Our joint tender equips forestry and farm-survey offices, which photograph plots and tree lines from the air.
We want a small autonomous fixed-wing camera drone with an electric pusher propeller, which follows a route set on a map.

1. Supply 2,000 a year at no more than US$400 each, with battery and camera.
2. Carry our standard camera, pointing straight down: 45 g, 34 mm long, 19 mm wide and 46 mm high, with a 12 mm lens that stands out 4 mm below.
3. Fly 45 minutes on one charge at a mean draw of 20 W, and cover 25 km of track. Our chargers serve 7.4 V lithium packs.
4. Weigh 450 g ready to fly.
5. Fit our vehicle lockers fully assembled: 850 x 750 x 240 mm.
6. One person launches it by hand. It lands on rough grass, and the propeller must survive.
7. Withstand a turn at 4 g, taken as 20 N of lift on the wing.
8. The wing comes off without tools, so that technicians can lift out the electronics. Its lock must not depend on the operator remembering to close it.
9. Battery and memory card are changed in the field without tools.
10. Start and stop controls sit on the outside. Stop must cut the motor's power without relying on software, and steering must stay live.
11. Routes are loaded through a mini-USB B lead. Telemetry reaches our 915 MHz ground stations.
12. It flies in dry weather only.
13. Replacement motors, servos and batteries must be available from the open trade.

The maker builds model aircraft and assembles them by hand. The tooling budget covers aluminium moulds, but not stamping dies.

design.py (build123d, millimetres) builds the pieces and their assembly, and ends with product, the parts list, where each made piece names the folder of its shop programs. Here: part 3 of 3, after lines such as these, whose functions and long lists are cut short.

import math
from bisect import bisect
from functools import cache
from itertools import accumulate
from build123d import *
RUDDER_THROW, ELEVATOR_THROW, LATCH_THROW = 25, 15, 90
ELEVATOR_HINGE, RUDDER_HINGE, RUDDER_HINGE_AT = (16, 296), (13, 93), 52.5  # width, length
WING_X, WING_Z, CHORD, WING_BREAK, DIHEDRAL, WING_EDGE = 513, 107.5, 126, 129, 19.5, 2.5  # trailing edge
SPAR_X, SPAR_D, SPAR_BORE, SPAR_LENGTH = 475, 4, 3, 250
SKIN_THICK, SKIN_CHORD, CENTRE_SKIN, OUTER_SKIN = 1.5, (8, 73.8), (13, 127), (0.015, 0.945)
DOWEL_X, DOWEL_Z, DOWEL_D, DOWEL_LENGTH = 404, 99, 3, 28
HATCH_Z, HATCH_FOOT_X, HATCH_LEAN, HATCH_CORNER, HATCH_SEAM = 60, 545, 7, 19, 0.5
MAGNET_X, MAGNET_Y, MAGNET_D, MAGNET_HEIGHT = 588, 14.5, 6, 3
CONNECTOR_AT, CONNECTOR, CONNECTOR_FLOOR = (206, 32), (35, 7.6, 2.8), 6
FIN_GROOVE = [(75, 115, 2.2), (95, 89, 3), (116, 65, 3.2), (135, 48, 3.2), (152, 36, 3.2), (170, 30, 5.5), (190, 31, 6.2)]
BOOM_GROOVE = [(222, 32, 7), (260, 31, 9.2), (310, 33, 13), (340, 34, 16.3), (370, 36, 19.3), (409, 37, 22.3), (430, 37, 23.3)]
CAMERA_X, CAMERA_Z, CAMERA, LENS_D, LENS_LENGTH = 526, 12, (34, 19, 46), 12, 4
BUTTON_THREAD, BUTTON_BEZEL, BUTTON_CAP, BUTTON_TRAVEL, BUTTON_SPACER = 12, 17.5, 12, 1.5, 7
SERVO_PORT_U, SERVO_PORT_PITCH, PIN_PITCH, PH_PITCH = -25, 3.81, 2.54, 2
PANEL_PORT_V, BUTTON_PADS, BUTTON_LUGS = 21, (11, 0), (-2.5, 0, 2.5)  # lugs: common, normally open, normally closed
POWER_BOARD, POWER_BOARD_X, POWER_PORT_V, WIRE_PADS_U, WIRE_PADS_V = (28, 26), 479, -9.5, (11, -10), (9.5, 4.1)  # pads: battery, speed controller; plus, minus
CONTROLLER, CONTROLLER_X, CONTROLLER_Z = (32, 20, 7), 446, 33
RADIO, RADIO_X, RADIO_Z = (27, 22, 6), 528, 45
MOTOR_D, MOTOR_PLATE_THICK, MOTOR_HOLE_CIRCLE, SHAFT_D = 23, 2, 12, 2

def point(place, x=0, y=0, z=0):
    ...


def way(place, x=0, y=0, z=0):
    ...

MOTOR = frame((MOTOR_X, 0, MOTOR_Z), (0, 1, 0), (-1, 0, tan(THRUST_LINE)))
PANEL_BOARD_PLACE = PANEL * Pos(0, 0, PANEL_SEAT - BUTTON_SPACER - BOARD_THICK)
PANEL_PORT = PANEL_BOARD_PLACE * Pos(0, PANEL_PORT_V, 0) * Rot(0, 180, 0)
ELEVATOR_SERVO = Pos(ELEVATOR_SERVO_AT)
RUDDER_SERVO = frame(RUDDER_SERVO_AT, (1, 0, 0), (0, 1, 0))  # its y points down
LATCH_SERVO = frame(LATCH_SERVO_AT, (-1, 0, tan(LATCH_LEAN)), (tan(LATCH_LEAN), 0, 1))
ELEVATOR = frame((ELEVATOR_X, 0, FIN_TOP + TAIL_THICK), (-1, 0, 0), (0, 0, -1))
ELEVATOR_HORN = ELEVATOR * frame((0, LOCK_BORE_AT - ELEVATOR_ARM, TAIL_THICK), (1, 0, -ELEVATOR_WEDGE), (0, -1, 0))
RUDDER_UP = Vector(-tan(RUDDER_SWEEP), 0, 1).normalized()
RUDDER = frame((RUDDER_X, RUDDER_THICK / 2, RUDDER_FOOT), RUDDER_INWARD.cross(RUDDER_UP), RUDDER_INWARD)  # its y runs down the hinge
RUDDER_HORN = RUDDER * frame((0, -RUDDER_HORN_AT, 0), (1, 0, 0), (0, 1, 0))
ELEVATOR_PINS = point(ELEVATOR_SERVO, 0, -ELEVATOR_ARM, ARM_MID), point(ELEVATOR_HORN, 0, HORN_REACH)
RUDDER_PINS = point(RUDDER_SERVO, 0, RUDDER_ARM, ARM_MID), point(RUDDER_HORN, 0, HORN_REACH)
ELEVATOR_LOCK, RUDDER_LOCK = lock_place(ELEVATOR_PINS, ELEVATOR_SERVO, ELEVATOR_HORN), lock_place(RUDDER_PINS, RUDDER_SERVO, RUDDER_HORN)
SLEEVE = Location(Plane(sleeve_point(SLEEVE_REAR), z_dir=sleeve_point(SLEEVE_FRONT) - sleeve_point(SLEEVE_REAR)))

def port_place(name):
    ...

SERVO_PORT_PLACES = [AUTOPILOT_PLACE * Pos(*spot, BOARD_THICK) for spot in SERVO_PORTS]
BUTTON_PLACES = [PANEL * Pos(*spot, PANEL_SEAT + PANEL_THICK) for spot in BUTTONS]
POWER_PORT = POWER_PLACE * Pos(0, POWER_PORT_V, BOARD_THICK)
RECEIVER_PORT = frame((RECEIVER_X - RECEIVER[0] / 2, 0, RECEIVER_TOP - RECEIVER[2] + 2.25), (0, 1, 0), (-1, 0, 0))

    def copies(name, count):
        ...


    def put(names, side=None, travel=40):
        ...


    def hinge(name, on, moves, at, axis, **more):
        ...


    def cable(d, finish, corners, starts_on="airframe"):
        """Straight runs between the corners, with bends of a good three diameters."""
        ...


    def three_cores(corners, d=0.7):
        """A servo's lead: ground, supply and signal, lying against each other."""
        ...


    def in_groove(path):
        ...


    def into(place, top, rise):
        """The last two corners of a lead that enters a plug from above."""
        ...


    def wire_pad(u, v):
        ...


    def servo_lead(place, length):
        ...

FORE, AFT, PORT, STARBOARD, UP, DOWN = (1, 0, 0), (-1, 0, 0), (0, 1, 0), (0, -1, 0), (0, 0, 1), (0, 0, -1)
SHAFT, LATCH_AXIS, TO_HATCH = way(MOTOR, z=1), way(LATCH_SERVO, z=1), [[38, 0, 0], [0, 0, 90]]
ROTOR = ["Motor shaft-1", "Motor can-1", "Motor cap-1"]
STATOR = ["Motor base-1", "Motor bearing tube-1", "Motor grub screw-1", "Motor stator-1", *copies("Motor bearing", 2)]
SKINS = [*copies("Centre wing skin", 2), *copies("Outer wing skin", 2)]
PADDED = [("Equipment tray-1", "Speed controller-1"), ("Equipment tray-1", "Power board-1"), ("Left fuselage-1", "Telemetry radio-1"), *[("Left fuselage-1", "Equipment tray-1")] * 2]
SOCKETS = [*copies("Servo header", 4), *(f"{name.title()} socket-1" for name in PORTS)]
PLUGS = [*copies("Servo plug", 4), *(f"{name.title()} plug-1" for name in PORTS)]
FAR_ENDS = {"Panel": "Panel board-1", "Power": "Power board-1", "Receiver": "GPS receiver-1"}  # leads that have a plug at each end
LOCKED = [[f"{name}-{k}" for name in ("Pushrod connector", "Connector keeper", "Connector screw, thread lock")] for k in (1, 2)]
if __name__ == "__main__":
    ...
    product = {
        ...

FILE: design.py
        "joins": [
            *[[name, "Left fuselage-1", "glue"] for name in (
                "Right fuselage-1", "Boom tube-1", "Wing dowel-1", "Saddle cleat-1", "Saddle plate-1", "Magnet-1", "Battery tray-1", "Camera window-1",
                "Servo case-1", "Servo case-2", "Latch servo case-1", "Pushrod sleeve-1", "Tailplane-1", "Rudder hinge-1", "Compass-1")],
            *[[name, "Right fuselage-1", "glue"] for name in (
                "Boom tube-1", "Wing dowel-1", "Saddle cleat-1", "Saddle plate-1", "Magnet-2", "Panel backing-1", "Tailplane-1", "Elevator lead connector-1",
                "Battery tray-1", "Servo case-1", "Latch servo case-1")],
            *[[name, "Wing-1", "glue"] for name in ("Wing spar-1", "Wing keel-1", "Motor plate-1", "Leading edge patch-1", *SKINS)],
            *[[name, "Wing keel-1", "glue"] for name in ("Motor plate-1", *copies("Keel cheek", 2))],  # epoxy
            ["GPS receiver-1", "Hatch-1", "glue"], ["Magnet-3", "Hatch-1", "glue"], ["Magnet-4", "Hatch-1", "glue"], ["Horn-1", "Elevator-1", "glue"], ["Horn-2", "Rudder-1", "glue"],
            ["Elevator hinge-1", "Tailplane-1", "glue"], ["Elevator hinge-1", "Elevator-1", "glue"], ["Rudder hinge-1", "Rudder-1", "glue"],
            *[[pad, name, "glue"] for pad, pair in zip(copies("Mounting pad", len(PADDED)), PADDED) for name in pair],  # a pad's two halves are stuck on, and peel apart
            ["Battery strap-1", "Battery tray-1", "glue"], ["Pull tab-1", "Battery-1", "glue"], ["Pull tab-2", "Camera-1", "glue"],
            ["Battery strap-1", "Battery-1", "tie"], ["Battery strap flap-1", "Battery strap-1", "tie"],  # drawn tight over the pack and shut on its hooks
            *[[liner, *join] for liner in copies("Cradle liner", 2) for join in (("Left fuselage-1", "glue"), ("Right fuselage-1", "glue"), ("Camera-1", "clamp"))],
            *[[keeper, lock, "press"] for lock, keeper, _ in LOCKED],
            ["Collet-1", "Motor shaft-1", "clamp"],  # the nut draws the slit cone into the washer, and no screw crosses the slit
            *[[name, "Autopilot board-1", "solder"] for name in SOCKETS],
            *[[f"{name} socket-2", board, "solder"] for name, board in FAR_ENDS.items()],
            *[[name, "Panel board-1", "solder"] for name in ("USB socket-1", *copies("Status lamp", 2))],
            # Plugs and card go in and out by hand
            *[[plug, socket, "press"] for plug, socket in zip(PLUGS, SOCKETS)], *[[f"{name} plug-2", f"{name} socket-2", "press"] for name in FAR_ENDS],
            ["Memory card-1", "Camera-1", "press"],
        ],
        "joints": [
            hinge("propeller", "airframe", "rotor", MOTOR.position, -SHAFT),
            hinge("elevator", "airframe", "elevator", ELEVATOR.position, PORT, range=[-ELEVATOR_THROW, ELEVATOR_THROW], flexes="Elevator hinge-1"),
            hinge("rudder", "airframe", "rudder", point(RUDDER, 0, -RUDDER_HINGE_AT), RUDDER_UP, range=[-RUDDER_THROW, RUDDER_THROW], flexes="Rudder hinge-1"),
            hinge("wing latch", "airframe", "latch arm", LATCH_SERVO.position, LATCH_AXIS, range=[0, LATCH_THROW]),
            # The two servo arms swing only as far as their flaps' ranges ask, and each rod's two pins rock a little in their holes
            hinge("elevator servo", "airframe", "elevator arm", ELEVATOR_SERVO.position, UP),
            hinge("rudder servo", "airframe", "rudder arm", RUDDER_SERVO.position, PORT),
            {"name": "elevator link", "type": "ball", "on": "elevator arm", "moves": "elevator rod", "at": list(ELEVATOR_PINS[0]), "axis": UP},
            {"name": "rudder link", "type": "ball", "on": "rudder arm", "moves": "rudder rod", "at": list(RUDDER_PINS[0]), "axis": PORT},
            {"name": "hatch", "type": "slide", "on": "airframe", "moves": "hatch", "at": [MAGNET_X, 0, HATCH_Z], "axis": UP, "range": [0, 50], "loose": True,
             "holds_by": ["Magnet-3", "Magnet-1"]},
            *[{"name": name, "type": "slide", "on": "airframe", "moves": f"{name} button", "at": list(place.position), "axis": PORT, "range": [0, BUTTON_TRAVEL]}
              for name, place in zip(("start", "stop"), BUTTON_PLACES)],
        ],
        "loops": [{"between": ["elevator rod", "elevator"], "type": "ball", "at": list(ELEVATOR_PINS[1]), "axis": PORT},
                  {"between": ["rudder rod", "rudder"], "type": "ball", "at": list(RUDDER_PINS[1]), "axis": list(RUDDER_UP)}],
        "drives": [  # the flaps' figures are those at the hinge, after arm, rod and horn
            {"joint": "propeller", "by": ["Motor stator-1", "Motor can-1"], "rated": 0.02, "peak": 0.033, "speed": 96000},
            {"joint": "elevator", "by": ["Servo case-1", "Servo output-1"], "rated": 0.083, "peak": 0.25, "speed": 300},
            {"joint": "rudder", "by": ["Servo case-2", "Servo output-2"], "rated": 0.05, "peak": 0.15, "speed": 500},
            {"joint": "wing latch", "by": ["Latch servo case-1", "Latch servo output-1"], "rated": 0.06, "peak": 0.18, "speed": 500},
        ],
        "tools": [{"on": "Camera-1", "at": [CAMERA_X, 0, CAMERA_Z], "payload_kg": 0.045}],
        "balances": True,
        # Rails: battery 7.4 V, 12 A at most, through the XT30 to the power board, where it parts. Motor rail: 10 A fuse, MOSFET switch, speed controller, three phase wires
        # through the MR30. Control rail: 3 A fuse and a 5 V, 3 A converter, so that a motor fault leaves a glider that still steers; the power link takes it, with the battery's
        # voltage, to the autopilot, and on to the three servos (0.7 A each at stall), camera, receiver, compass and radio. The autopilot makes 3.3 V, 0.15 A for its chips and the panel.
        # Each servo has its own driver and potentiometer, and a lead to its header. Camera, receiver, compass and radio each have one sheathed cable, with supply, return and data.
        # Start sets the autopilot's run latch, which closes the MOSFET switch and passes the throttle pulses. Stop is a normally closed loop, fed from the battery:
        # pressing it, a broken wire, a loose plug or a battery change clears the latch, and the motor is without power in 0.1 s. The servos stay live, to steer the glide and keep the wing on.
        # Every lead has a loop of slack: the tray is plugged up while it stands 50 mm high in the wing seat, and panel, hatch and wing lift off as far as their plugs.
        # The elevator's lead is held in its groove by spots of glue
        "cables": [
            cable(2, "red rubber", [(566, -2, 54.5), (566, -10, 66.5), (558, -13, 66.5)]), cable(2, "black rubber", [(566, -7, 54.5), (566, -11, 61.5), (558, -13, 61.5)]),
            *[cable(2, colour, [(538, -13, z), (x, -12, z), (x, 3, CONTROLLER_Z + v), *into(wire_pad(WIRE_PADS_U[0], v), 0, 7.5)])
              for colour, x, z, v in zip(("red rubber", "black rubber"), (503.5, 506), (66.5, 61.5), WIRE_PADS_V)],
            *[cable(1.6, colour, [(462, 5, z), *into(wire_pad(WIRE_PADS_U[1], v), 0, 5.5)]) for colour, z, v in zip(("red rubber", "black rubber"), (41, 37), WIRE_PADS_V)],
            cable(2, "grey plastic", [*into(POWER_PORT, 8, 7.5)[::-1], (458, -5, 28), *into(port_place("power"), 8, 7)]),
            *[cable(1.6, "black rubber", [(430, 8, 33 + y), (420 + y / 2, 8, 33 + y), (420 + y / 2, 5 + y, 82), (406, y, 82), (406, y, 62), (394, y, 62), (394, y, 74)]) for y in (-4, 0, 4)],
            *[cable(1.6, "black rubber", [(394, 2 * y, 90), (394, y, 114), (378, y, 114), point(MOTOR, y, MOTOR_D / 2 - 0.3, 6.5)]) for y in (-2, 0, 2)],
            *three_cores([(436, 8, 43), (436, 6.5, 46.5), (436, -12, 47), (445, -15, 58), (445, -14, 73.7), *into(SERVO_PORT_PLACES[0], 16.5, 6)]),
            *three_cores([*servo_lead(LATCH_SERVO, 6), (492, -6, 92), (470, -14, 99), (425, -13, 97), (428, -14, 69.9), *into(SERVO_PORT_PLACES[1], 16.5, 6)]),
            *three_cores([*servo_lead(RUDDER_SERVO, 8), (416, -10, 86), (423, -9, 86), (423, -10, 54), (429, -13, 54), (429, -13, 66.1), *into(SERVO_PORT_PLACES[2], 16.5, 6)]),

            *three_cores([(77, -3.1, 112.3), *in_groove(FIN_GROOVE), (CONNECTOR_AT[0] - CONNECTOR[0] / 2, -7.1, 31)]),
            *three_cores([(CONNECTOR_AT[0] + CONNECTOR[0] / 2, -7.8, 32), *in_groove(BOOM_GROOVE), (433, -24.2, 37), (433, -17, 37), (412, -16, 48), (412, -15, 88), (420, -16, 88),
                          (420, -17, 62.3), *into(SERVO_PORT_PLACES[3], 16.5, 8)]),
            cable(1.6, "grey plastic", [(345, 10.5, 41.5), (358, 10, 42), (380, 3, 54), (416, 0, 52), (416, -2, 22), (429, -2, 22), (429, -3, 94), (444.5, -7, 95), *into(port_place("compass"), 8, 7)]),
            cable(1.6, "grey plastic", [(509, 7, 53), (499, 7, 53), (499, 7, 16), (499, -5, 16), (499, -5, 83.5), *into(port_place("camera"), 8, 6)]),
            cable(1.6, "grey plastic", [(514.5, 14, 40), (502, 14, 40), (502, 9, 86), (484, 4, 97), (450, 5, 99), (450, -6, 90), *into(port_place("radio"), 8, 6)]),
            # The radio's aerial: a stiff quarter-wave wire for 915 MHz, bent up the left wall and away from the battery's foil
            cable(0.8, "white plastic", [(RADIO_X, 15, RADIO_Z + RADIO[1] / 2), (RADIO_X, 18, 70), (510, 18, 77), (497, 17.5, 91), (471, 16.5, 97)]),
            cable(2.2, "grey plastic", [*into(RECEIVER_PORT, 8, 6)[::-1], (526, 0, 73), (506, -3, 74), (500, -11, 88), (470, -11, 94), (436, -11, 90), (450, -13, 78),
                                        *into(port_place("receiver"), 8, 9)], "hatch"),
            cable(2.2, "grey plastic", [*into(PANEL_PORT, 8, 8)[::-1], (452, -2, 68), (452, -14, 44), *into(port_place("panel"), 8, 11)]),
            *[cable(0.8, "black plastic", [point(place, lug, 0, -20), point(place, lug, 0, -23), *into(PANEL_BOARD_PLACE * Pos(side * BUTTON_PADS[0] + pad, BUTTON_PADS[1], 0) * Rot(0, 180, 0), 0, 12.4)])
              for place, side, lugs in zip(BUTTON_PLACES, (-1, 1), (BUTTON_LUGS[:2], BUTTON_LUGS[::2])) for lug, pad in zip(lugs, (-PIN_PITCH / 2, PIN_PITCH / 2))],
        ],
        "order": [
            put("Left fuselage-1"),
            put(["Boom tube-1", "Wing dowel-1", "Magnet-1", "Camera window-1", *copies("Cradle liner", 2), *copies("Mounting pad", 5)[2:]], STARBOARD),
            {"group": "battery tray", "steps": [put("Battery tray-1"), put("Battery strap-1", DOWN)]},
            put("@battery tray", STARBOARD),
            {"group": "right half", "steps": [put("Right fuselage-1"), put("Magnet-2", PORT), put("Panel backing-1", STARBOARD)]},
            put("@right half", STARBOARD),
            put("Saddle cleat-1", UP), put("Saddle plate-1", UP), put(copies("Saddle screw", 2), UP),
            put(["Latch servo case-1", "Latch servo output-1"], LATCH_AXIS),  # down to its rib
            put("Compass-1", PORT),
            # Each rod is hooked into its servo's arm on the bench, and goes in with the servo from the side
            {"group": "rudder servo", "steps": [
                put(["Servo case-2", "Servo output-2", "Servo arm-2"]), put("Arm screw-2", PORT, 10),
                {**put("Rudder pushrod-1"), "in_place": "threaded"}, put("Pushrod sleeve-1", way(SLEEVE, z=-1), 330)]},
            put("@rudder servo", PORT),
            {"group": "elevator servo", "steps": [
                put(["Servo case-1", "Servo output-1", "Servo arm-1"]), put("Arm screw-1", UP, 10), {**put("Elevator pushrod-1"), "in_place": "threaded"}]},
            put("@elevator servo", STARBOARD),
            put("Elevator lead connector-1", STARBOARD), put("Tailplane-1", UP),
            # Each flap slides onto its rod with its film already on; the film is pressed down, and the rod is locked with servo and flap at neutral
            *[step for name, horn, place, face, (lock, keeper, screw), lock_at in (
                ("Rudder", "Horn-2", RUDDER_HORN, PORT, LOCKED[1], RUDDER_LOCK), ("Elevator", "Horn-1", ELEVATOR_HORN, UP, LOCKED[0], ELEVATOR_LOCK)) for step in (
                {"group": name.lower(), "steps": [
                    put(f"{name}-1"), put(f"{name} hinge-1", face, 10), put(horn, way(place, y=1), 10), put(lock, way(place, z=1), 10), put(keeper, way(place, z=-1), 10)]},
                put(f"@{name.lower()}", way(lock_at, x=-1)), put(screw, way(place, z=1), 10))],
            {**put("Telemetry radio-1"), "path": [[0, -14, 0], *TO_HATCH]},
            {"group": "camera", "steps": [put("Camera-1"), put("Pull tab-2", STARBOARD, 10)]},
            {**put("@camera"), "path": [[0, 0, 16], *TO_HATCH]},
            {"group": "tray", "steps": [
                put("Autopilot board-1"), put(SOCKETS, STARBOARD, 15), put(copies("Board screw", 4), STARBOARD, 25),
                put(copies("Board spacer", 4), PORT, 15), put("Equipment tray-1", PORT, 15), put(copies("Board nut, thread lock", 4), PORT, 10),
                {"group": "power board", "steps": [put("Power board-1"), put("Power socket-2", STARBOARD, 10)]},
                put(copies("Mounting pad", 2), STARBOARD, 25), put("Speed controller-1", STARBOARD, 25), put("@power board", STARBOARD, 25),
                put([*PLUGS, "Power plug-2"], STARBOARD, 15)]},  # every lead now hangs out of the wing seat, and is plugged in above it
            {**put("@tray"), "path": [[0, -4, 0], [0, 0, 110]]},  # down onto its ledge, then between its guides, pressed home through the panel's window
            put("Motor connector-1", UP),
            {"group": "panel", "steps": [
                put("Panel-1"),
                put(["Button body-1", "Start button-1"], STARBOARD), put(["Button body-2", "Stop button-1"], STARBOARD), put(copies("Button spacer", 2), PORT, 25),
                {"group": "panel board", "steps": [
                    put("Panel board-1"), put(["USB socket-1", "USB insulator-1"], STARBOARD, 10), put(copies("Status lamp", 2), STARBOARD, 10), put("Panel socket-2", PORT, 10)]},
                put("@panel board", PORT, 25), put(copies("Button nut", 2), PORT, 20), put("Panel plug-2", PORT, 15)]},
            put("@panel", STARBOARD), put(copies("Panel screw", 4), STARBOARD, 15),
            {"group": "wing", "steps": [
                put("Wing-1"),
                {"group": "keel", "steps": [put("Wing keel-1"), put("Keel cheek-1", PORT, 10), put("Keel cheek-2", STARBOARD, 10)]},
                put("@keel", DOWN), put("Wing spar-1", DOWN), put(SKINS, DOWN), put("Leading edge patch-1", FORE, 15),
                {"group": "motor", "steps": [put([*STATOR, *ROTOR]), put("Motor plate-1", -SHAFT, 10), put(copies("Motor screw, thread lock", 4), -SHAFT, 25)]},
                put("@motor", SHAFT, 25),
                put("Collet-1", SHAFT, 15), put("Drive washer-1", SHAFT, 30), put("Propeller-1", SHAFT, 25), put("Spinner nut-1", SHAFT, 15)]},
            {"put": ["@wing"], "turn": {"at": [DOWEL_X, 0, DOWEL_Z], "axis": STARBOARD, "angle": 14}, "path": [[5.5, 0, 1.4], [0, 0, 40]]},
            put("Latch arm-1", LATCH_AXIS, 10), put("Arm screw-3", LATCH_AXIS, 10),
            {"group": "battery", "steps": [put("Battery-1"), put("Pull tab-1", PORT, 10)]},
            put("@battery", UP, 90), put("Battery strap flap-1", UP),
            {**put("Battery connector-1"), "path": [[10, 0, 0], [0, 0, 60]]},
            {**put("Memory card-1"), "path": [[0, 0, 16], [14, 0, 0], [0, 0, 50]]},  # only the hatch comes off for it
            {"group": "hatch", "steps": [
                put("Hatch-1"), {"group": "receiver", "steps": [put("GPS receiver-1"), put("Receiver socket-2", AFT, 10)]},
                put(["Magnet-3", "Magnet-4"], DOWN, 30), put("@receiver", DOWN, 30), put("Receiver plug-2", AFT, 15)]},
            put("@hatch", UP, 50),
        ],
        "show": [
            {"move": {"wing latch": LATCH_THROW}, "seconds": 0.5}, {"move": {"wing latch": 0}, "seconds": 0.5},
            {"move": {"start": BUTTON_TRAVEL}, "seconds": 0.2}, {"move": {"start": 0}, "seconds": 0.2},
            {"move": {"propeller": 1080, "elevator": ELEVATOR_THROW}, "seconds": 1, "steady": True},
            {"move": {"propeller": 2520, "elevator": 0, "rudder": RUDDER_THROW}, "seconds": 1, "steady": True},
            {"move": {"propeller": 4320, "rudder": -RUDDER_THROW}, "seconds": 1.2, "steady": True},
            {"move": {"propeller": 5760, "elevator": -ELEVATOR_THROW, "rudder": 0}, "seconds": 1, "steady": True},
            {"move": {"propeller": 6120, "elevator": 0, "stop": BUTTON_TRAVEL}, "seconds": 0.5}, {"move": {"stop": 0}, "seconds": 0.2},
        ],
        "spec": {"grams": 450, "size": [655, 768, 206], "volts": 7.4, "watts": 20, "run_hours": 0.75, "use": "aircraft, outdoor", "rpm": 16000,
                 "loads": [{"on": "Wing-1", "newtons": 20, "way": UP, "at": [SPAR_X, 0, WING_Z + SKIN_THICK + SPAR_D]}]},  # a turn at 4 g
    }
